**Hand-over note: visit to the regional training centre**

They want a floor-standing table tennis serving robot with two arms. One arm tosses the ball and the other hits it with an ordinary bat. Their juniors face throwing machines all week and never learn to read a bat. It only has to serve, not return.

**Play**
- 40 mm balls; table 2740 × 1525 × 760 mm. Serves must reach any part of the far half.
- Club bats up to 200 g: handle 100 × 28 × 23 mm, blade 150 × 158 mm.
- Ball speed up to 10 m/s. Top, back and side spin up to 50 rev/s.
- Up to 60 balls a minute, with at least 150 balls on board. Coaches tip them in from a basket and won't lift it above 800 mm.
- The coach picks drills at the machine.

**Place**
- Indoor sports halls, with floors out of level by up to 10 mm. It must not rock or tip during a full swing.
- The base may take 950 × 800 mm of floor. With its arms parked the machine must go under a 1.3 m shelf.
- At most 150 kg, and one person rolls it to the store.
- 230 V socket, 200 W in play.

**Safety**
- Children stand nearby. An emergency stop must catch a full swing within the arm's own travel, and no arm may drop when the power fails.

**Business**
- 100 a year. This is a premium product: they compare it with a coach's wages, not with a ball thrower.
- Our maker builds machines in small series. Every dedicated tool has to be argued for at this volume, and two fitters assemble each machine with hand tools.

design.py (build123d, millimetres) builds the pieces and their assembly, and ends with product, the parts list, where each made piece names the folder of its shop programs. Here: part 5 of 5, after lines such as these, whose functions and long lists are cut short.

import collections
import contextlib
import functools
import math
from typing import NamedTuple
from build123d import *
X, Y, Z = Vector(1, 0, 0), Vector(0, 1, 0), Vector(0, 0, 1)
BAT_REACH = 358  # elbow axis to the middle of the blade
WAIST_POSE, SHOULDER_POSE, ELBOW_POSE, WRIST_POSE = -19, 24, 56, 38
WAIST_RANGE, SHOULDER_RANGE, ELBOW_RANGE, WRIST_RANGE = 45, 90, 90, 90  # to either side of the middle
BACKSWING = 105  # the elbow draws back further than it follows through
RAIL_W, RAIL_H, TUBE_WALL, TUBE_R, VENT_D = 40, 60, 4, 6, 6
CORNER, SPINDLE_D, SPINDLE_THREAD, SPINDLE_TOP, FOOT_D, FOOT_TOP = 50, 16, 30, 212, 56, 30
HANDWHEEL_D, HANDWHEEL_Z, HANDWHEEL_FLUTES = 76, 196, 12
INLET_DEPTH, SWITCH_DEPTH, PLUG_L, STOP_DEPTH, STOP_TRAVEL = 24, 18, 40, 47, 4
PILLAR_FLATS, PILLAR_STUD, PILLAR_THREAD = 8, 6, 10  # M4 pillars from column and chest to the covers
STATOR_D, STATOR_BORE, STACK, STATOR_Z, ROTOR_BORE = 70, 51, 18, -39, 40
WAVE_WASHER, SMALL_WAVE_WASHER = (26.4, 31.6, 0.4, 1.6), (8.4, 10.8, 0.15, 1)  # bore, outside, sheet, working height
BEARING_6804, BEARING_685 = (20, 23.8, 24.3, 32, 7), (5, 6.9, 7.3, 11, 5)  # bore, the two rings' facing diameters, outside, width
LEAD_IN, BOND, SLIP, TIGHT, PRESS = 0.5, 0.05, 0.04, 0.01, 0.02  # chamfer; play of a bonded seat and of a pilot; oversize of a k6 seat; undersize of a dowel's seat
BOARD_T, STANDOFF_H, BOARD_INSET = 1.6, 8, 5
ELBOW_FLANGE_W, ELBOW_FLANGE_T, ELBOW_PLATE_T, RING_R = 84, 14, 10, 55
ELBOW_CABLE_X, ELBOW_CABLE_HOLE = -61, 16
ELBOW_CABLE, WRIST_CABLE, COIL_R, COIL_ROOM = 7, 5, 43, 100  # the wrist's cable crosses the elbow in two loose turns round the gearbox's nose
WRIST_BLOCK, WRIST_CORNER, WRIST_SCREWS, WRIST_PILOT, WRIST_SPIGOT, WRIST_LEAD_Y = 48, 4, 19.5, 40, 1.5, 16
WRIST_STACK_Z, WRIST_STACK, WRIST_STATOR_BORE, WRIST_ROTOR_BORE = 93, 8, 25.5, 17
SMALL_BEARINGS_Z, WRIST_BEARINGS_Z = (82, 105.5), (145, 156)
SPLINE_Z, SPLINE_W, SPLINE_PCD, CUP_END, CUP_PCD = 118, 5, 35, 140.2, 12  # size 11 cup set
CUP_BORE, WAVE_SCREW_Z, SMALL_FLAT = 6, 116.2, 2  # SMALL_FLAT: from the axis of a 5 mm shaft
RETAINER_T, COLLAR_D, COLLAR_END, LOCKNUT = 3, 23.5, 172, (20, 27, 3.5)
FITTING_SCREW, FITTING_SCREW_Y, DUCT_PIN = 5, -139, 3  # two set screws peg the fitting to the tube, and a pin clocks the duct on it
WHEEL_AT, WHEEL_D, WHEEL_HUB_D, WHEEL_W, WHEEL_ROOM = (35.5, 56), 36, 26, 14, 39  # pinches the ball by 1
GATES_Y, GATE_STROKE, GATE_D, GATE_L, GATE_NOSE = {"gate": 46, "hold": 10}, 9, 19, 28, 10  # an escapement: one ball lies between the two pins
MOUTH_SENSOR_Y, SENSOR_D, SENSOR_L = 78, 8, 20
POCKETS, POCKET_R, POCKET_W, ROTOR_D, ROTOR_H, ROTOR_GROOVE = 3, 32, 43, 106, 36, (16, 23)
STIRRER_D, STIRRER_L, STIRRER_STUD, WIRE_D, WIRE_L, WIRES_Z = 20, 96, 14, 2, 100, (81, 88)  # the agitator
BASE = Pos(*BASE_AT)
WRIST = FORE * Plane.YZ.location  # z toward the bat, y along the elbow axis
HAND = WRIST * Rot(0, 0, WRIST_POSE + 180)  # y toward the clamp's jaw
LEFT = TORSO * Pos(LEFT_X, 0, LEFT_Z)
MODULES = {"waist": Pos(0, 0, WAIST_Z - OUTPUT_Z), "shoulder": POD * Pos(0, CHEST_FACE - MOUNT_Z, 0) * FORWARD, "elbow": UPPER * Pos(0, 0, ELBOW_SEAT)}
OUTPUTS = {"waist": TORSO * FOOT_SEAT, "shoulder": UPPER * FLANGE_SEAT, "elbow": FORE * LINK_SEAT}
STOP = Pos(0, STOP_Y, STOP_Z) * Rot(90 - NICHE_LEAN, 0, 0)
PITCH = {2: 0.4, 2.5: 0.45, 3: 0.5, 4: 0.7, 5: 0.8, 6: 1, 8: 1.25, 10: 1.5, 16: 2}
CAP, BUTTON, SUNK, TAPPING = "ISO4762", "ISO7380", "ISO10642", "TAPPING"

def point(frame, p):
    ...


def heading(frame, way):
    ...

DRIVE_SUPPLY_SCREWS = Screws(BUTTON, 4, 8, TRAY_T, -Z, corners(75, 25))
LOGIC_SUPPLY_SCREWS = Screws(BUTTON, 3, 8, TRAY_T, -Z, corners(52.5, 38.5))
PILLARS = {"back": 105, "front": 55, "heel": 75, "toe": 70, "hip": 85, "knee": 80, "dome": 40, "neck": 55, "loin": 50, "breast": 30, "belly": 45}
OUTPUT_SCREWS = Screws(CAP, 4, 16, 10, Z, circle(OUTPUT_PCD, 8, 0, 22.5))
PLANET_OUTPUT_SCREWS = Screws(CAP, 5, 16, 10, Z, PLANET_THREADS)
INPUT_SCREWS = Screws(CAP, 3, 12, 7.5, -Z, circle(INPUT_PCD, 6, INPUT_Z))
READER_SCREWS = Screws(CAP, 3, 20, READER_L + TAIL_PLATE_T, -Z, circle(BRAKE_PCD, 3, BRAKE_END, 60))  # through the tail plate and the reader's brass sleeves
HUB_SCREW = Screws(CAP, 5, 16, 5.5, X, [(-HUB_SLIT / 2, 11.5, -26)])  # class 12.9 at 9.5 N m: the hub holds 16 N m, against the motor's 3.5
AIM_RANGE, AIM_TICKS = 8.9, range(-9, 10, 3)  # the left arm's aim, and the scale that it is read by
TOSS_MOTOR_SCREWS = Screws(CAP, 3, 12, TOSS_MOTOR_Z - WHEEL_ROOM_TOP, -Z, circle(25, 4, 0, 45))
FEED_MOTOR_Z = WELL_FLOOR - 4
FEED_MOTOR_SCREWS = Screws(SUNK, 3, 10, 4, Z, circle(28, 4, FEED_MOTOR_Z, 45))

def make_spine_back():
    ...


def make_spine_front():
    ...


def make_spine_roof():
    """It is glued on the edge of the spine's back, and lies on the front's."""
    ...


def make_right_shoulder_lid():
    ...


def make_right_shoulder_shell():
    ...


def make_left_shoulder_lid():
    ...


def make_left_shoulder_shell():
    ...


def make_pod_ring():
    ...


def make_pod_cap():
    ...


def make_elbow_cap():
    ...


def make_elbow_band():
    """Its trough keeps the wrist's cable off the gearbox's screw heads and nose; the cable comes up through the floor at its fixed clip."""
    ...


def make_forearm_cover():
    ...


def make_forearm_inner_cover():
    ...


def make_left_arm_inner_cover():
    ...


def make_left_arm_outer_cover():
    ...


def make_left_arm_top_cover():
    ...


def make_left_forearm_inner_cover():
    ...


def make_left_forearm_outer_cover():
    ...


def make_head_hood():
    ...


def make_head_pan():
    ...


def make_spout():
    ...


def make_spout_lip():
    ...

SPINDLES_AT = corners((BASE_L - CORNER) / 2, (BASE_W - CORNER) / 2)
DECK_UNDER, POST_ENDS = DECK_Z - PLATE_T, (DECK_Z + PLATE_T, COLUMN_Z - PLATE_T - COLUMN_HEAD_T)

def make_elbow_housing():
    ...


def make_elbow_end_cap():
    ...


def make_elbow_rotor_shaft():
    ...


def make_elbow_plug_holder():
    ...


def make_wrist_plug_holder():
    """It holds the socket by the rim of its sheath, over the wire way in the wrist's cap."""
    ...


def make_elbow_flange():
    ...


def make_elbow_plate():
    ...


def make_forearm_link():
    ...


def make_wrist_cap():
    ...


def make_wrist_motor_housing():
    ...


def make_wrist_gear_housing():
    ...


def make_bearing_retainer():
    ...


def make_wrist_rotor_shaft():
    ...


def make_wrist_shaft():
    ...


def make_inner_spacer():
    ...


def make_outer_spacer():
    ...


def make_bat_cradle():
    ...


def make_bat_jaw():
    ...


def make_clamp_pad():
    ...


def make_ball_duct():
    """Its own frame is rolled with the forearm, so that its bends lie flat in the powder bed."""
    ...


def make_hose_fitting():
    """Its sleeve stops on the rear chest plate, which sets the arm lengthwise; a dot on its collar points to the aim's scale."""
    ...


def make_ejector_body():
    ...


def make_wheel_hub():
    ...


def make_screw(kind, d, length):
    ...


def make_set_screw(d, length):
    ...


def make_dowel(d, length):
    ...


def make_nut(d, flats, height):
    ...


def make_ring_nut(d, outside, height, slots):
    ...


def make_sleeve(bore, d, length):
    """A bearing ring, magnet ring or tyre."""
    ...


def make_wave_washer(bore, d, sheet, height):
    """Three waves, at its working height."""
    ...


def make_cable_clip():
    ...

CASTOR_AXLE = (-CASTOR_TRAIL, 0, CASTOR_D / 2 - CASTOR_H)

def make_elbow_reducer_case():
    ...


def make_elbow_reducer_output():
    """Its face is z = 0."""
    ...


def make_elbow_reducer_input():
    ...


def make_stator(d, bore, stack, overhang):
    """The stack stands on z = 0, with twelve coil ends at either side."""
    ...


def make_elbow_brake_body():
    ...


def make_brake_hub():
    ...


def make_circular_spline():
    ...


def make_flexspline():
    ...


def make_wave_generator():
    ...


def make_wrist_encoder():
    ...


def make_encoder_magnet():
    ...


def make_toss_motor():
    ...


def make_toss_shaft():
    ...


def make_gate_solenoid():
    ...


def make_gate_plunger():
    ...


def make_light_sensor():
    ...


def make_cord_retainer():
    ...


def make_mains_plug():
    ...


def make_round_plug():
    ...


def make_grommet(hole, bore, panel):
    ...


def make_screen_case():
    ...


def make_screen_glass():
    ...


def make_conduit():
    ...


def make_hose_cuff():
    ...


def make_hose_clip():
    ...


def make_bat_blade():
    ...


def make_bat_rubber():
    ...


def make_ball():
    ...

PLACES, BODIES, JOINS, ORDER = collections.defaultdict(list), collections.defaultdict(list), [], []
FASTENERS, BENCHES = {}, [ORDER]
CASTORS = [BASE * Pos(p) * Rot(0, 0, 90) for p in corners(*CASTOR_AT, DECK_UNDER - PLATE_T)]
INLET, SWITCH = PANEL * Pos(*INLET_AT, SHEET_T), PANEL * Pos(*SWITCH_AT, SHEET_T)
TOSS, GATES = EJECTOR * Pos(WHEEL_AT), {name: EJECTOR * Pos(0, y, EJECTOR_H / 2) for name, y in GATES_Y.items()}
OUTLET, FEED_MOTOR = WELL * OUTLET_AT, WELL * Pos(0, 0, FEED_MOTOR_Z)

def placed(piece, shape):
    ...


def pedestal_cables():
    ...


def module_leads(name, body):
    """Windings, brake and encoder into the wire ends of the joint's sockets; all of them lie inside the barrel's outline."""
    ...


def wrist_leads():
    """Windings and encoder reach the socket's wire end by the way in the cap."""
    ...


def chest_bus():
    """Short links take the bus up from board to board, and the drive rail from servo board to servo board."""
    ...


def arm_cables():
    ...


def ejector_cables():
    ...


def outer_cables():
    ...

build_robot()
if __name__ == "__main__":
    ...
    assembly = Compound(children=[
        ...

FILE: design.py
        *placed("Spine back", make_spine_back()),  # Spine back
        *placed("Spine front", make_spine_front()),  # Spine front
        *placed("Spine roof", make_spine_roof()),  # Spine roof
        *placed("Left shoulder lid", make_left_shoulder_lid()),  # Left shoulder lid
        *placed("Right shoulder lid", make_right_shoulder_lid()),  # Right shoulder lid
        *placed("Left shoulder shell", make_left_shoulder_shell()),  # Left shoulder shell
        *placed("Right shoulder shell", make_right_shoulder_shell()),  # Right shoulder shell
        *placed("Pod ring", make_pod_ring()),  # Pod ring
        *placed("Pod cap", make_pod_cap()),  # Pod cap
        *placed("Conduit", make_conduit()),  # Conduit
        *placed("Hose fitting", make_hose_fitting()),  # Hose fitting
        *placed("Set screw M5x10", make_set_screw(5, 10)),  # Set screw M5x10
        *placed("Elbow flange", make_elbow_flange()),  # Elbow flange
        *placed("Dowel 5x16", make_dowel(5, 16)),  # Dowel 5x16
        *placed("Elbow plate", make_elbow_plate()),  # Elbow plate
        *placed("Cap screw M5x20", make_screw(CAP, 5, 20)),  # Cap screw M5x20
        *placed("Elbow reducer case", make_elbow_reducer_case()),  # Elbow reducer case
        *placed("Elbow reducer output", make_elbow_reducer_output()),  # Elbow reducer output
        *placed("Elbow reducer input", make_elbow_reducer_input()),  # Elbow reducer input
        *placed("Elbow rotor shaft", make_elbow_rotor_shaft()),  # Elbow rotor shaft
        *placed("Elbow housing", make_elbow_housing()),  # Elbow housing
        *placed("Elbow end cap", make_elbow_end_cap()),  # Elbow end cap
        *placed("Elbow brake body", make_elbow_brake_body()),  # Elbow brake body
        *placed("Elbow brake hub", make_brake_hub()),  # Elbow brake hub
        *placed("Cap screw M3x25", make_screw(CAP, 3, 25)),  # Cap screw M3x25
        *placed("Elbow plug holder", make_elbow_plug_holder()),  # Elbow plug holder
        *placed("Cable clip", make_cable_clip()),  # Cable clip
        *placed("Button screw M4x12", make_screw(BUTTON, 4, 12)),  # Button screw M4x12
        *placed("Cable bush", make_grommet(ELBOW_CABLE_HOLE, ELBOW_CABLE, ELBOW_PLATE_T)),  # Cable bush
        *placed("Elbow band", make_elbow_band()),  # Elbow band
        *placed("Cap screw M3x10", make_screw(CAP, 3, 10)),  # Cap screw M3x10
        *placed("Elbow cap", make_elbow_cap()),  # Elbow cap
        *placed("Forearm link", make_forearm_link()),  # Forearm link
        *placed("Dowel 5x10", make_dowel(5, 10)),  # Dowel 5x10
        *placed("Dowel 4x10", make_dowel(4, 10)),  # Dowel 4x10
        *placed("Wrist gear housing", make_wrist_gear_housing()),  # Wrist gear housing

        *placed("Wrist shaft", make_wrist_shaft()),  # Wrist shaft
        *placed("Inner spacer", make_inner_spacer()),  # Inner spacer
        *placed("Outer spacer", make_outer_spacer()),  # Outer spacer
        *placed("Locknut", make_ring_nut(*LOCKNUT, 4)),  # Locknut
        *placed("Bearing retainer", make_bearing_retainer()),  # Bearing retainer
        *placed("Cap screw M3x8", make_screw(CAP, 3, 8)),  # Cap screw M3x8
        *placed("Flexspline", make_flexspline()),  # Flexspline
        *placed("Cap screw M2x6", make_screw(CAP, 2, 6)),  # Cap screw M2x6
        *placed("Circular spline", make_circular_spline()),  # Circular spline
        *placed("Cap screw M2.5x10", make_screw(CAP, 2.5, 10)),  # Cap screw M2.5x10
        *placed("Wrist motor housing", make_wrist_motor_housing()),  # Wrist motor housing
        *placed("Wrist motor stator", make_stator(WRIST_PILOT, WRIST_STATOR_BORE, WRIST_STACK, 3.6)),  # Wrist motor stator
        *placed("Wrist rotor shaft", make_wrist_rotor_shaft()),  # Wrist rotor shaft
        *placed("Wrist motor rotor", make_sleeve(WRIST_ROTOR_BORE, WRIST_STATOR_BORE - 0.9, WRIST_STACK + 2)),  # Wrist motor rotor
        *placed("Bearing 685 inner ring", make_sleeve(*BEARING_685[:2], BEARING_685[4])),  # Bearing 685 inner ring
        *placed("Bearing 685 outer ring", make_sleeve(*BEARING_685[2:])),  # Bearing 685 outer ring
        *placed("Encoder magnet", make_encoder_magnet()),  # Encoder magnet
        *placed("Wrist cap", make_wrist_cap()),  # Wrist cap
        *placed("Wave generator", make_wave_generator()),  # Wave generator
        *placed("Set screw M2x4", make_set_screw(2, 4)),  # Set screw M2x4
        *placed("Cap screw M3x40", make_screw(CAP, 3, 40)),  # Cap screw M3x40
        *placed("Wrist encoder", make_wrist_encoder()),  # Wrist encoder
        *placed("Wave washer 11", make_wave_washer(*SMALL_WAVE_WASHER)),  # Wave washer 11
        *placed("Wrist plug holder", make_wrist_plug_holder()),  # Wrist plug holder
        *placed("Bat cradle", make_bat_cradle()),  # Bat cradle
        *placed("Clamp pad", make_clamp_pad()),  # Clamp pad
        *placed("Bat blade", make_bat_blade()),  # Bat blade
        *placed("Black rubber", make_bat_rubber()),  # Black rubber
        *placed("Red rubber", make_bat_rubber()),  # Red rubber
        *placed("Bat jaw", make_bat_jaw()),  # Bat jaw
        *placed("Button screw M4x16", make_screw(BUTTON, 4, 16)),  # Button screw M4x16
        *placed("Forearm cover", make_forearm_cover()),  # Forearm cover
        *placed("Forearm inner cover", make_forearm_inner_cover()),  # Forearm inner cover
        *placed("Ball duct", make_ball_duct()),  # Ball duct
        *placed("Dowel 3x6", make_dowel(DUCT_PIN, 6)),  # Dowel 3x6
        *placed("Ejector body", make_ejector_body()),  # Ejector body
        *placed("Toss motor", make_toss_motor()),  # Toss motor
        *placed("Toss motor shaft", make_toss_shaft()),  # Toss motor shaft
        *placed("Wheel hub", make_wheel_hub()),  # Wheel hub
        *placed("Toss tyre", make_sleeve(WHEEL_HUB_D + BOND, WHEEL_D, WHEEL_W)),  # Toss tyre
        *placed("Set screw M3x5", make_set_screw(3, 5)),  # Set screw M3x5
        *placed("Gate solenoid", make_gate_solenoid()),  # Gate solenoid
        *placed("Gate plunger", make_gate_plunger()),  # Gate plunger
        *placed("Mouth sensor", make_light_sensor()),  # Mouth sensor
        *placed("Thin nut M8x1", make_nut(8, 13, 4)),  # Thin nut M8x1
        *placed("Spout", make_spout()),  # Spout
        *placed("Countersunk screw M3x12", make_screw(SUNK, 3, 12)),  # Countersunk screw M3x12
        *placed("Spout lip", make_spout_lip()),  # Spout lip
        *placed("Head pan", make_head_pan()),  # Head pan
        *placed("Head hood", make_head_hood()),  # Head hood
        *placed("Left arm outer cover", make_left_arm_outer_cover()),  # Left arm outer cover
        *placed("Left arm inner cover", make_left_arm_inner_cover()),  # Left arm inner cover
        *placed("Left arm top cover", make_left_arm_top_cover()),  # Left arm top cover
        *placed("Left forearm outer cover", make_left_forearm_outer_cover()),  # Left forearm outer cover
        *placed("Left forearm inner cover", make_left_forearm_inner_cover()),  # Left forearm inner cover
        *placed("Hose cuff", make_hose_cuff()),  # Hose cuff
        *placed("Hose clip", make_hose_clip()),  # Hose clip
        *placed("Screen case", make_screen_case()),  # Screen case
        *placed("Screen glass", make_screen_glass()),  # Screen glass
        *placed("Round plug", make_round_plug()),  # Round plug
        *placed("Screen plug", make_round_plug()),  # Screen plug
        *placed("Mains coupler", make_mains_plug()),  # Mains coupler
        *placed("Cord retainer", make_cord_retainer()),  # Cord retainer
        *placed("Ball", make_ball()),  # Ball
    ])

    def made(material, finish, *names):
        return {name: {"folder": name.lower().replace(" ", "_"), "material": material, "finish": finish} for name in names}

    def bought(name, material, finish, grams, *threads, **more):
        return {"bought": name, "material": material, "finish": finish, "grams": grams, **({"threads": list(threads)} if threads else {}), **more}

    def thread(male, d, pitch, start, end):
        return {"male": male, "d": d, "pitch": pitch, "from": [0, 0, start], "to": [0, 0, end]}

    def tapped(screws, depth):
        return [{"male": False, "d": screws.d, "pitch": PITCH[screws.d], "from": Vector(p), "to": Vector(p) - screws.way * depth} for p in screws.at]

    def joint(name, on, moves, frame, axis=Z, kind="hinge", **more):
        return {"name": name, "type": kind, "on": on, "moves": moves, "at": frame.position, "axis": heading(frame, axis), **more}

    def about(pose, reach):
        return [-reach - pose, reach - pose]

    def stance(waist, shoulder, elbow, wrist, **more):
        """Joint values from the angles to the middle positions."""
        return {"waist": waist - WAIST_POSE, "shoulder": shoulder - SHOULDER_POSE, "elbow": elbow - ELBOW_POSE, "wrist": wrist - WRIST_POSE, **more}

    STEEL, ALUMINIUM, ACETAL = "mild steel S235", "aluminium 6061-T6", "acetal (POM)"
    MOTOR, SMALL_MOTOR = "frameless motor 70 x 18, 48 V, 8.2 A, 1.25 N m, 2400 rpm", "frameless motor 40 x 8, 48 V, 1.4 A, 0.1 N m, 5000 rpm"
    CUP_SET, BRAKE = "strain wave gear set, cup type, size 11, ratio 50, 3.5 N m", "spring-applied holding brake 56 x 18, 24 V 6 W, 1 N m"
    ELBOW_BRAKE = "spring-applied brake 70 x 18, 24 V 10 W, 3 N m, closes in 20 ms"
    ENCODER, CASTOR = "batteryless multi-turn absolute magnetic encoder, ring 34 and reader with brass screw sleeves, 5 V, 17 bit", "swivel castor 100 x 32 with plate, polyurethane, 150 kg"
    ROCKER, STOP_BUTTON = "snap-in rocker switch, lit green, 2-pole, 6 A 230 V", "mushroom emergency stop switch 40 mm for a 22 mm hole, 2 NC, 24 V"
    GEAR_MOTOR, TOSS_MOTOR = "DC gear motor with planetary gearbox and encoder, 36 mm, 24 V 25 W, 60 rpm, 3 N m", "brushed DC motor 36 mm with encoder, 24 V 30 W, 0.05 N m, 6000 rpm"
    SOLENOID, BAT, TOUCH_SCREEN = "tubular pull solenoid 19 mm with return spring, 24 V 7 W, stroke 9", "table tennis bat", "touch screen 8.8 inch, 24 V 5 W"
    RAISED = (DECK_UNDER - RAIL_H - FOOT_TOP) / PITCH[SPINDLE_D] * 360  # a foot is wound up until it meets its post
    # Reducer, ratio, rated and peak torque, degrees a second.
    GEARS = {"waist": ("hollow-shaft strain wave reducer, size 20, ratio 100, 40 N m, sealed, with crossed roller bearing", -100, 40, 82, 144),
             "shoulder": ("hollow-shaft strain wave reducer, size 20, ratio 50, 25 N m, sealed, with crossed roller bearing", -50, 25, 56, 288),
             "elbow": ("planetary gearbox with output flange, size 64, one stage, ratio 8, 18 N m, 29 N m peak, sealed, with a 14 mm clamping hub, without motor adapter", 8, 9.5, 26, 1800)}
    strain_waves = [(name, GEARS[name]) for name in ("waist", "shoulder")]

    product = {
        "name": "Two-armed table tennis serving robot",
        "yearly": 100,
        "pieces": {
            **made(STEEL, "#2b2d2e paint", "Deck", "Long rail", "Short rail", "Castor pad", "Column foot", "Column post", "Column head", "Column top"),
            **made("steel DC01", "black paint", "Feeder casing"),
            **made("galvanised steel DX51D", "zinc steel", "Connector panel"),
            **made(STEEL, "zinc steel", "Supply plate", "Control plate"),
            **made("ABS V0", "white plastic", "Pedestal back", "Pedestal front", "Pedestal dome", "Right shoulder lid", "Right shoulder shell", "Left shoulder lid", "Left shoulder shell"),
            **made("ABS V0", "black plastic", "Pedestal right", "Pedestal left", "Spine back", "Spine front", "Spine roof"),
            **made("PA12", "white paint", "Right pod inner cover", "Elbow cap", "Forearm cover", "Left pod belly", "Left arm top cover", "Left forearm inner cover",
                   "Left forearm outer cover"),
            **made("PA12", "black paint", "Waist ring", "Right pod cover", "Elbow band",
                   "Forearm inner cover", "Left pod cover", "Left arm inner cover", "Left arm outer cover", "Head hood", "Head pan"),
            **made("PA12", "#12b5b8 paint", "Spout"),
            **made("PA12", "white plastic", "Ball duct", "Feed channel", "Feed throat", "Side bracket", "Cover foot", "Plug holder", "Elbow plug holder", "Wrist plug holder"),
            **made("ABS", "white plastic", "Feeder side"),
            **made("ABS", "black plastic", "Bowl"),
            **made(ACETAL, "white plastic", "Pod ring", "Ejector body", "Tube guide"),
            **made(ACETAL, "black plastic", "Pod cap"),
            **made(ALUMINIUM, "aluminium", "Joint housing", "Joint end cap", "Cable tube", "Chest foot", "Chest plate", "Chest spacer", "Arm block", "Wrist cap",
                   "Wrist motor housing", "Wrist gear housing", "Bearing retainer", "Bat cradle", "Bat jaw", "Wheel hub", "Outlet pipe", "Elbow housing", "Elbow end cap",
                   "Shoulder sleeve", "Arm clamp", "Tail plate"),
            **made(ALUMINIUM, "black anodised", "Elbow flange", "Elbow plate", "Hose fitting"),
            **made("aluminium 6063-T6", "aluminium", "Arm tube"),
            **made("aluminium 7075-T6", "aluminium", "Forearm link"),
            **made("steel C45", "bright steel", "Rotor shaft", "Elbow rotor shaft", "Wrist rotor shaft", "Inner spacer", "Outer spacer"),
            **made("FR4", "green plastic", "Controller board", "Servo board", "Ball board"),
            **made("rubber", "black rubber", "Clamp pad"),
            **made("acrylic", "clear", "Spout lip"),
            "Corner post": {"folder": "corner_post", "material": STEEL, "finish": "#2b2d2e paint", "threads": [thread(False, SPINDLE_D, 2, 0, SPINDLE_THREAD)]},
            "Wrist shaft": {"folder": "wrist_shaft", "material": "steel C45", "finish": "bright steel", "threads": [thread(True, 20, 1, CUP_END, WRIST_BEARINGS_Z[0])]},
            "Feed rotor": {"folder": "feed_rotor", "material": ACETAL, "finish": "white plastic", "threads": [thread(False, 6, 1, ROTOR_H, ROTOR_H - STIRRER_STUD - 1.5)]},
            "Stirrer post": {"folder": "stirrer_post", "material": ALUMINIUM, "finish": "aluminium", "threads": [thread(True, 6, 1, -STIRRER_STUD, -2)]},
            "Stirrer wire": {"folder": "stirrer_wire", "material": "stainless spring steel 301", "finish": "stainless steel", "flexible": True},
            **FASTENERS,
            **{f"Bearing {size} {which} ring": {"bought": f"BEARING {size}"} for size in (6804, 685) for which in ("inner", "outer")},
            "Encoder magnet": {"bought": "MAGNET 6x3"},
            "Standoff": bought("brass board standoff M3, 8 high, with a 6 mm stud", "brass", "brass", 1.8, thread(True, 3, 0.5, 0, -6), thread(False, 3, 0.5, STANDOFF_H, 2)),
            **{f"Pillar {length}": bought(f"hexagon spacer pillar M4 x {length}, male and female", "steel", "zinc steel", round(0.42 * length), thread(True, 4, 0.7, 0, -PILLAR_STUD),
                                          thread(False, 4, 0.7, length, length - PILLAR_THREAD)) for length in sorted(set(PILLARS.values()))},
            "Locknut": bought("slotted ring or lock nut M20x1, 4 slots, 27 x 3.5", "brass", "nickel", 7.6, thread(False, 20, 1, 0, LOCKNUT[2])),
            "Wave washer 32": bought("wave spring washer for bearing 6201, 31.6 x 26.4 x 0.4, 50 N", "spring steel", "bright steel", 0.7, flexible=True),  # 3 high when free
            "Wave washer 11": bought("wave spring washer for bearing 685, 10.8 x 8.4 x 0.15, 12 N", "spring steel", "bright steel", 0.05, flexible=True),  # 1.6 high when free
            "Cable clip": bought("P-shaped clip for a 5 mm cable, steel with a lined eye, hole 4.5, eye 8.5 from the hole", "steel", "zinc steel", 2.5),
            "Cable bush": bought("slit rubber grommet for a 16 mm hole, 16 x 7, 10 mm panel", "rubber", "black rubber", 3),
            "Wire cap": bought("soft end cap for 2 mm wire", "pvc", "white plastic", 0.2),
            "Levelling spindle": bought("levelling foot M16 x 180, pad 56", "steel", "blackened steel", 520, thread(True, SPINDLE_D, 2, FOOT_TOP, SPINDLE_TOP)),
            "Handwheel": bought("fluted handwheel 76 with M16 bush", "phenolic", "black plastic", 110, thread(False, SPINDLE_D, 2, 0, SPINDLE_TOP - HANDWHEEL_Z + 1)),
            "Castor plate": bought(CASTOR, "steel", "zinc steel", 295),
            "Castor fork": bought(CASTOR, "steel", "zinc steel", 304),
            "Castor wheel": bought(CASTOR, "polyurethane on nylon", "dark grey plastic", 198),
            **{f"{name.title()} reducer case": bought(gear[0], "steel", "grey steel", 938) for name, gear in strain_waves},
            **{f"{name.title()} reducer output": bought(gear[0], "steel", "bright steel", 276, *tapped(OUTPUT_SCREWS, 8)) for name, gear in strain_waves},
            **{f"{name.title()} reducer input": bought(gear[0], "steel", "bright steel", 120, *tapped(INPUT_SCREWS, 5.5)) for name, gear in strain_waves},
            "Elbow reducer case": bought(GEARS["elbow"][0], "steel", "grey steel", 647),
            "Elbow reducer output": bought(GEARS["elbow"][0], "steel", "bright steel", 280, *tapped(PLANET_OUTPUT_SCREWS, 8)),
            "Elbow reducer input": bought(GEARS["elbow"][0], "steel", "bright steel", 128, *tapped(HUB_SCREW, 12)),
            "Motor stator": bought(MOTOR, "electrical steel and copper", "copper", 271),
            "Motor rotor": bought(MOTOR, "steel and magnets", "nickel", 112),
            "Brake body": bought(BRAKE, "steel", "blackened steel", 190, *tapped(READER_SCREWS, 8)),
            "Brake hub": bought(BRAKE, "steel", "bright steel", 45),
            "Elbow brake body": bought(ELBOW_BRAKE, "steel", "blackened steel", 350, *tapped(READER_SCREWS, 8)),
            "Elbow brake hub": bought(ELBOW_BRAKE, "steel", "bright steel", 45),
            "Encoder ring": bought(ENCODER, "steel", "blackened steel", 18),
            "Encoder reader": bought(ENCODER, "pbt", "black plastic", 20),
            "Phase connector": bought("keyed socket and plug MR30, 3 poles, 15 A, 30 A peak", "pa66", "yellow plastic", 3),
            "Signal connector": bought("keyed wire-to-wire socket and plug, 2 mm dual row, 8 poles, 4 A", "pa66", "black plastic", 1.5),
            "Wrist motor stator": bought(SMALL_MOTOR, "electrical steel and copper", "copper", 60),
            "Wrist motor rotor": bought(SMALL_MOTOR, "steel and magnets", "nickel", 22),
            "Circular spline": bought(CUP_SET, "cast iron", "grey steel", 25),
            "Flexspline": bought(CUP_SET, "alloy steel", "bright steel", 10),
            "Wave generator": bought(CUP_SET, "bearing steel", "bright steel", 15, {"male": False, "d": 2, "pitch": 0.4, "from": [2.5, 0, WAVE_SCREW_Z], "to": [6.25, 0, WAVE_SCREW_Z]}),
            "Wrist encoder": bought("on-axis batteryless multi-turn absolute magnetic encoder module, 5 V, 14 bit", "pbt", "black plastic", 5),
            "Toss motor": bought(TOSS_MOTOR, "steel", "zinc steel", 190, *tapped(TOSS_MOTOR_SCREWS, 5.5)),
            "Toss motor shaft": bought(TOSS_MOTOR, "steel", "bright steel", 9),
            "Toss tyre": bought("feed roller tyre 26 x 36 x 14", "rubber", "black rubber", 8),
            "Gate solenoid": bought(SOLENOID, "steel", "zinc steel", 45, thread(True, GATE_NOSE, 1, 0, -6)),
            "Gate plunger": bought(SOLENOID, "steel", "bright steel", 6),
            "Channel sensor": bought("diffuse light sensor with a plain 8 mm barrel, 24 V, background suppression beyond 20 mm", "stainless steel", "nickel", 7),
            "Mouth sensor": bought("diffuse light sensor M8, 24 V, background suppression beyond 20 mm", "stainless steel", "nickel", 7, thread(True, SENSOR_D, 1, 0, SENSOR_L - 7)),
            "Feed motor": bought(GEAR_MOTOR, "steel", "zinc steel", 409, *tapped(FEED_MOTOR_SCREWS.moved(Pos(0, 0, -FEED_MOTOR_Z)), 7.5)),
            "Feed motor shaft": bought(GEAR_MOTOR, "steel", "bright steel", 11),
            "Drive supply": bought("enclosed power supply 48 V 600 W, 12.5 A, 25 A peak for 5 s, with remote on/off, 225 x 124 x 41", "aluminium", "aluminium", 950, *tapped(DRIVE_SUPPLY_SCREWS, 5)),
            "Logic supply": bought("enclosed power supply 24 V 108 W, 4.5 A, 129 x 97 x 30", "aluminium", "aluminium", 340, *tapped(LOGIC_SUPPLY_SCREWS, 5)),
            "Toothed washer": bought("toothed lock washer M5", "spring steel", "zinc steel", 0.3),
            "Mains filter": bought("potted mains filter 250 V 6 A", "pbt", "grey plastic", 70),
            "DIN rail": bought("DIN rail 35 x 7.5 x 100", "steel", "zinc steel", 35),
            "Safety relay": bought("two-channel safety relay 24 V, 6 A, 15 ms, with two instant and two delayed contacts and a feedback loop, for DIN rail", "pa66", "yellow plastic", 150),
            "Contactor": bought("DC contactor 32 A, coil 24 V, with mirror contact, for DIN rail", "pa66", "grey plastic", 190),
            "Braking resistor": bought("aluminium-housed braking resistor 4.7 ohm 100 W with latching thermal cut-out, 165 x 40 x 20", "aluminium", "aluminium", 250),
            "Earth lug": bought("earth ring lug for M5, 2.5 mm2", "copper, tinned", "tin", 0.9),
            "Plate grommet": bought("thin-lipped open grommet, groove 25, bore 19", "rubber", "black rubber", 3),
            "Feeder grommet": bought("rubber grommet for a 16 mm hole, 16 x 12, 2 mm panel", "rubber", "black rubber", 1),
            "Mains inlet": bought("snap-in mains inlet IEC C14 with slow fuse 5 A, 250 V", "pa66", "black plastic", 17),
            "Cord retainer": bought("wire retaining bail for an IEC C14 inlet, stainless 1.5", "steel", "bright steel", 1.4),
            "Mains coupler": bought("mains cord's coupler C13, 10 A 250 V", "pvc", "black plastic", 28),
            "Mains switch": bought(ROCKER, "pa66", "black plastic", 5.2),
            "Switch rocker": bought(ROCKER, "pc", "#19b04a plastic", 1.8),
            "Round socket": bought("GX aviation connector, 16 mm panel socket, 6 pins, 125 V, 5 A", "zinc alloy", "nickel", 11.5, thread(True, 16, 1, 0, 11.5)),
            "Screen socket": bought("GX aviation connector, 16 mm panel socket, 4 pins, 125 V, 5 A", "zinc alloy", "nickel", 11.5, thread(True, 16, 1, 0, 11.5)),
            "Socket nut": bought("panel nut M16 x 1, 18 across flats", "brass", "nickel", 1.4, thread(False, 16, 1, 0, 2)),
            "Round plug": bought("GX aviation plug GX16-6, 6 contacts, 7 mm cable, 200 V, 5 A", "zinc alloy", "nickel", 23, thread(False, 16, 1, 4.5, 11.5)),
            "Screen plug": bought("GX aviation plug GX16-4, 4 contacts, 7 mm cable, 200 V, 5 A", "zinc alloy", "nickel", 23, thread(False, 16, 1, 4.5, 11.5)),
            "Stop button body": bought(STOP_BUTTON, "pa6", "yellow plastic", 14, thread(True, 22, 1.5, -13, -0.5)),
            "Stop button head": bought(STOP_BUTTON, "pa6", "red plastic", 14),
            "Stop button nut": bought(STOP_BUTTON, "pa6", "grey plastic", 4, thread(False, 22, 1.5, 0, 6)),
            "Stop button contacts": bought(STOP_BUTTON, "pa6", "grey plastic", 28),
            "Screen case": bought(TOUCH_SCREEN, "abs", "dark grey plastic", 220),
            "Screen glass": bought(TOUCH_SCREEN, "glass", "black plastic", 160),
            "Conduit": bought("slit flexible conduit 18 x 14", "pvc", "black plastic", 28),
            "Hose cuff": bought("end cuff of a smooth-bore 45 mm spiral hose, for a 50 mm spigot", "TPE", "white plastic", 22),
            "Hose clip": bought("worm-drive hose clip 50-70", "stainless steel", "stainless steel", 22),
            "Bat blade": bought(BAT, "plywood", "maple", 90),
            "Black rubber": bought(BAT, "rubber", "black rubber", 45),
            "Red rubber": bought(BAT, "rubber", "red rubber", 45),
            "Ball": bought("table tennis ball 40", "abs", "white plastic", 2.7, prop=True),
        },
        "bodies": BODIES,
        "joins": JOINS,
        "joints": [
            joint("waist", "frame", "torso", OUTPUTS["waist"], range=about(WAIST_POSE, WAIST_RANGE)),
            joint("shoulder", "torso", "upper arm", OUTPUTS["shoulder"], -Z, range=about(SHOULDER_POSE, SHOULDER_RANGE)),
            joint("elbow", "upper arm", "forearm", OUTPUTS["elbow"], -Z, range=[-ELBOW_RANGE - ELBOW_POSE, BACKSWING - ELBOW_POSE]),
            joint("wrist", "forearm", "hand", WRIST * Pos(0, 0, WRIST_BEARINGS_Z[1]), range=about(WRIST_POSE, WRIST_RANGE)),
            *[joint(name + " rotor", body, name + " rotor", MODULES[name] * Pos(0, 0, STATOR_Z)) for name, body in zip(MODULES, ("frame", "torso", "upper arm"))],
            joint("wrist rotor", "forearm", "wrist rotor", WRIST * Pos(0, 0, WRIST_STACK_Z)),
            joint("feed", "frame", "feed rotor", FEED_MOTOR),
            joint("aim", "torso", "left arm", LEFT, Y, range=about(0, AIM_RANGE), holds_by=["Arm clamp-1", "Arm tube-1"]),
            joint("toss", "left arm", "toss wheel", TOSS, -Z),
            *[joint(name, "left arm", name, gate, kind="slide", range=[0, GATE_STROKE]) for name, gate in GATES.items()],
            joint("mains", "frame", "rocker", SWITCH, Y, range=[-24, 0], holds_by=["Switch rocker-1", "Mains switch-1"]),
            joint("stop", "frame", "stop button", STOP, kind="slide", range=[-STOP_TRAVEL, 0], holds_by=["Stop button head-1", "Stop button body-1"]),
            *[joint(f"level {k}", "frame", f"spindle {k}", BASE * Pos(at) * Pos(0, 0, DECK_UNDER - RAIL_H), kind="screw", pitch=2, range=[0, RAISED]) for k, at in enumerate(SPINDLES_AT, 1)],
            *[joint(f"swivel {k}", "frame", f"fork {k}", at) for k, at in enumerate(CASTORS, 1)],
            *[joint(f"castor {k}", f"fork {k}", f"wheel {k}", at * Pos(CASTOR_AXLE), Y) for k, at in enumerate(CASTORS, 1)],
        ],
        "stops": [{"joint": name, "at": at, "between": [f"Gate plunger-{k}", f"Gate solenoid-{k}"]} for k, name in enumerate(GATES, 1) for at in (0, GATE_STROKE)]
        + [{"joint": "aim", "at": at, "between": ["Arm tube-1", "Left pod cover-1"]} for at in about(0, AIM_RANGE)]
        + [{"joint": f"level {k}", "at": RAISED, "between": [f"Levelling spindle-{k}", f"Corner post-{k}"]} for k in range(1, 5)],
        "couples": [
            *[{"follows": name + " rotor", "drive": name, "ratio": gear[1], "between": [f"{name.title()} reducer input-1", f"{name.title()} reducer output-1"], "unit": True} for name, gear in GEARS.items()],
            {"follows": "wrist rotor", "drive": "wrist", "ratio": -50, "between": ["Wave generator-1", "Flexspline-1"], "unit": True},
        ],
        "drives": [
            *[{"joint": name, "by": [f"Motor stator-{k}", f"Motor rotor-{k}"], "rated": gear[2], "peak": gear[3], "speed": gear[4], "brake": True} for k, (name, gear) in enumerate(GEARS.items(), 1)],
            {"joint": "wrist", "by": ["Wrist motor stator-1", "Wrist motor rotor-1"], "rated": 3.5, "peak": 8.3, "speed": 600},
            {"joint": "feed", "by": ["Feed motor-1", "Feed motor shaft-1"], "rated": 3, "peak": 4, "speed": 360},  # a resistor on its board holds it to 1 N m: 19 N or more on the column of balls, which needs 1.4
            {"joint": "toss", "by": ["Toss motor-1", "Toss motor shaft-1"], "rated": 0.05, "peak": 0.06, "speed": 36000},
            # A solenoid only pulls, and its own spring shuts the pin
            *[{"joint": name, "by": [f"Gate solenoid-{k}", f"Gate plunger-{k}"], "rated": 2, "peak": 3, "speed": 300} for k, name in enumerate(GATES, 1)],
        ],
        "tools": [{"on": "Bat cradle-1", "at": point(HAND, Z * BAT_REACH), "payload_kg": 0.2}],
        # Mains, 230 V 5 A: fused inlet, two-pole switch, filter, both supplies; earth wires run to the supplies, and to screws of their own on column and connector panel.
        # Drive rail, 48 V 12.5 A, 25 A peak: drive supply, contactor, controller board (XT60, fuse, precharge, rail capacitors), XT30 plugs and 1.5 mm2 cores to the servo boards.
        #   The contactor closes onto 10 ohm, 4.8 A, which a relay bridges after 0.3 s. Its mirror contact lies in the safety relay's feedback loop, so a welded pole bars the next start.
        #   A full stroke takes 22.4 A in the elbow's windings for 60 ms, and 23 A from the rail at its end; waist, shoulder and wrist are set before it.
        #   A comparator switches the braking resistor on at 54 V; the resistor's thermal cut-out lies in series with the stop button.
        # Logic rail, 24 V 4.5 A: logic supply, controller board, bus, all boards, sensors and screen.
        # Brake rail, 24 V 1 A of these: one instant contact of the safety relay, controller board, a screened core of the bus; it feeds only the brakes, and stays under the covers.
        # Safe rail, 24 V 2.8 A of these: the other instant contact, controller board, bus and feeder cable; the only supply of the ball motors and solenoids.
        # Stop button: two contacts to the safety relay. It cuts both rails at once: the ball drives stop, each servo board's rail switch opens its brake's coil without the processor,
        #   and the boards brake their motors. After 0.1 s one delayed contact drops the contactor and the run line, which shuts the gate drivers down; the other turns the drive supply off.
        #   The elbow's brake alone (24 N m, after 15 ms for the relay and 20 for itself) stops a full stroke of 25 J within 124 of the 137 degrees that are left behind the ball.
        # Waist motor (8 A peak), brake and encoder: the servo board in the pedestal, by a 6 mm hybrid cable. The 8 mm trunk takes drive rail and bus through the waist.
        # Shoulder (11 A), elbow (22.4 A, 1 mm2) and wrist (3.3 A) motors, brakes and encoders: the servo boards in the chest, by three hybrid cables.
        #   The shoulder's runs straight to its plugs. The others pass the slit conduit and the hollow shoulder, where they twist over 280 mm; the wrist's then only bends, in its coil at the elbow.
        #   Each cable ends in two staggered plugs, none over 12 mm across, so the finished harness is threaded through the 14 mm tubes.
        # Toss motor with its encoder, both solenoids, queue sensor and mouth sensor: the ball board in the chest, by five leads down the left arm.
        # Feed motor, its encoder and the channel's sensor: the ball board in the feeder, on the six-pin round plug. The screen's plug has four pins.
        "cables": [*pedestal_cables(), *module_leads("waist", "frame"), *module_leads("shoulder", "torso"), *module_leads("elbow", "upper arm"), *wrist_leads(),
                   *chest_bus(), *arm_cables(), *ejector_cables(), *outer_cables()],
        "order": ORDER,
        # A toss of 2.8 to 3.4 m/s meets the blade 110 to 210 above the table, with the shoulder at 56 to 80 degrees and the elbow at 47 to 50.
        "show": [
            {"move": stance(-40, 58, BACKSWING, 70, toss=1440), "seconds": 1.2},
            {"move": {"gate": GATE_STROKE, "toss": 2160}, "seconds": 0.3},
            {"move": stance(-40, 58, -15, 70, gate=0, toss=3240), "seconds": 0.5},
            {"move": stance(10, 78, BACKSWING, -70, hold=GATE_STROKE, feed=120, toss=4680), "seconds": 1.3},
            {"move": {"hold": 0, "toss": 5040}, "seconds": 0.2},
            {"move": {"gate": GATE_STROKE, "toss": 5760}, "seconds": 0.3},
            {"move": stance(10, 78, -15, -70, gate=0, toss=6840), "seconds": 0.5},
            {"move": stance(WAIST_POSE, SHOULDER_POSE, ELBOW_POSE, WRIST_POSE, hold=GATE_STROKE, feed=240, toss=8280), "seconds": 1.5},
            {"move": {"hold": 0, "toss": 8640}, "seconds": 0.2},
        ],
        "spec": {"grams": 127000, "size": [None, None, 1145], "volts": 230, "watts": 200},
    }
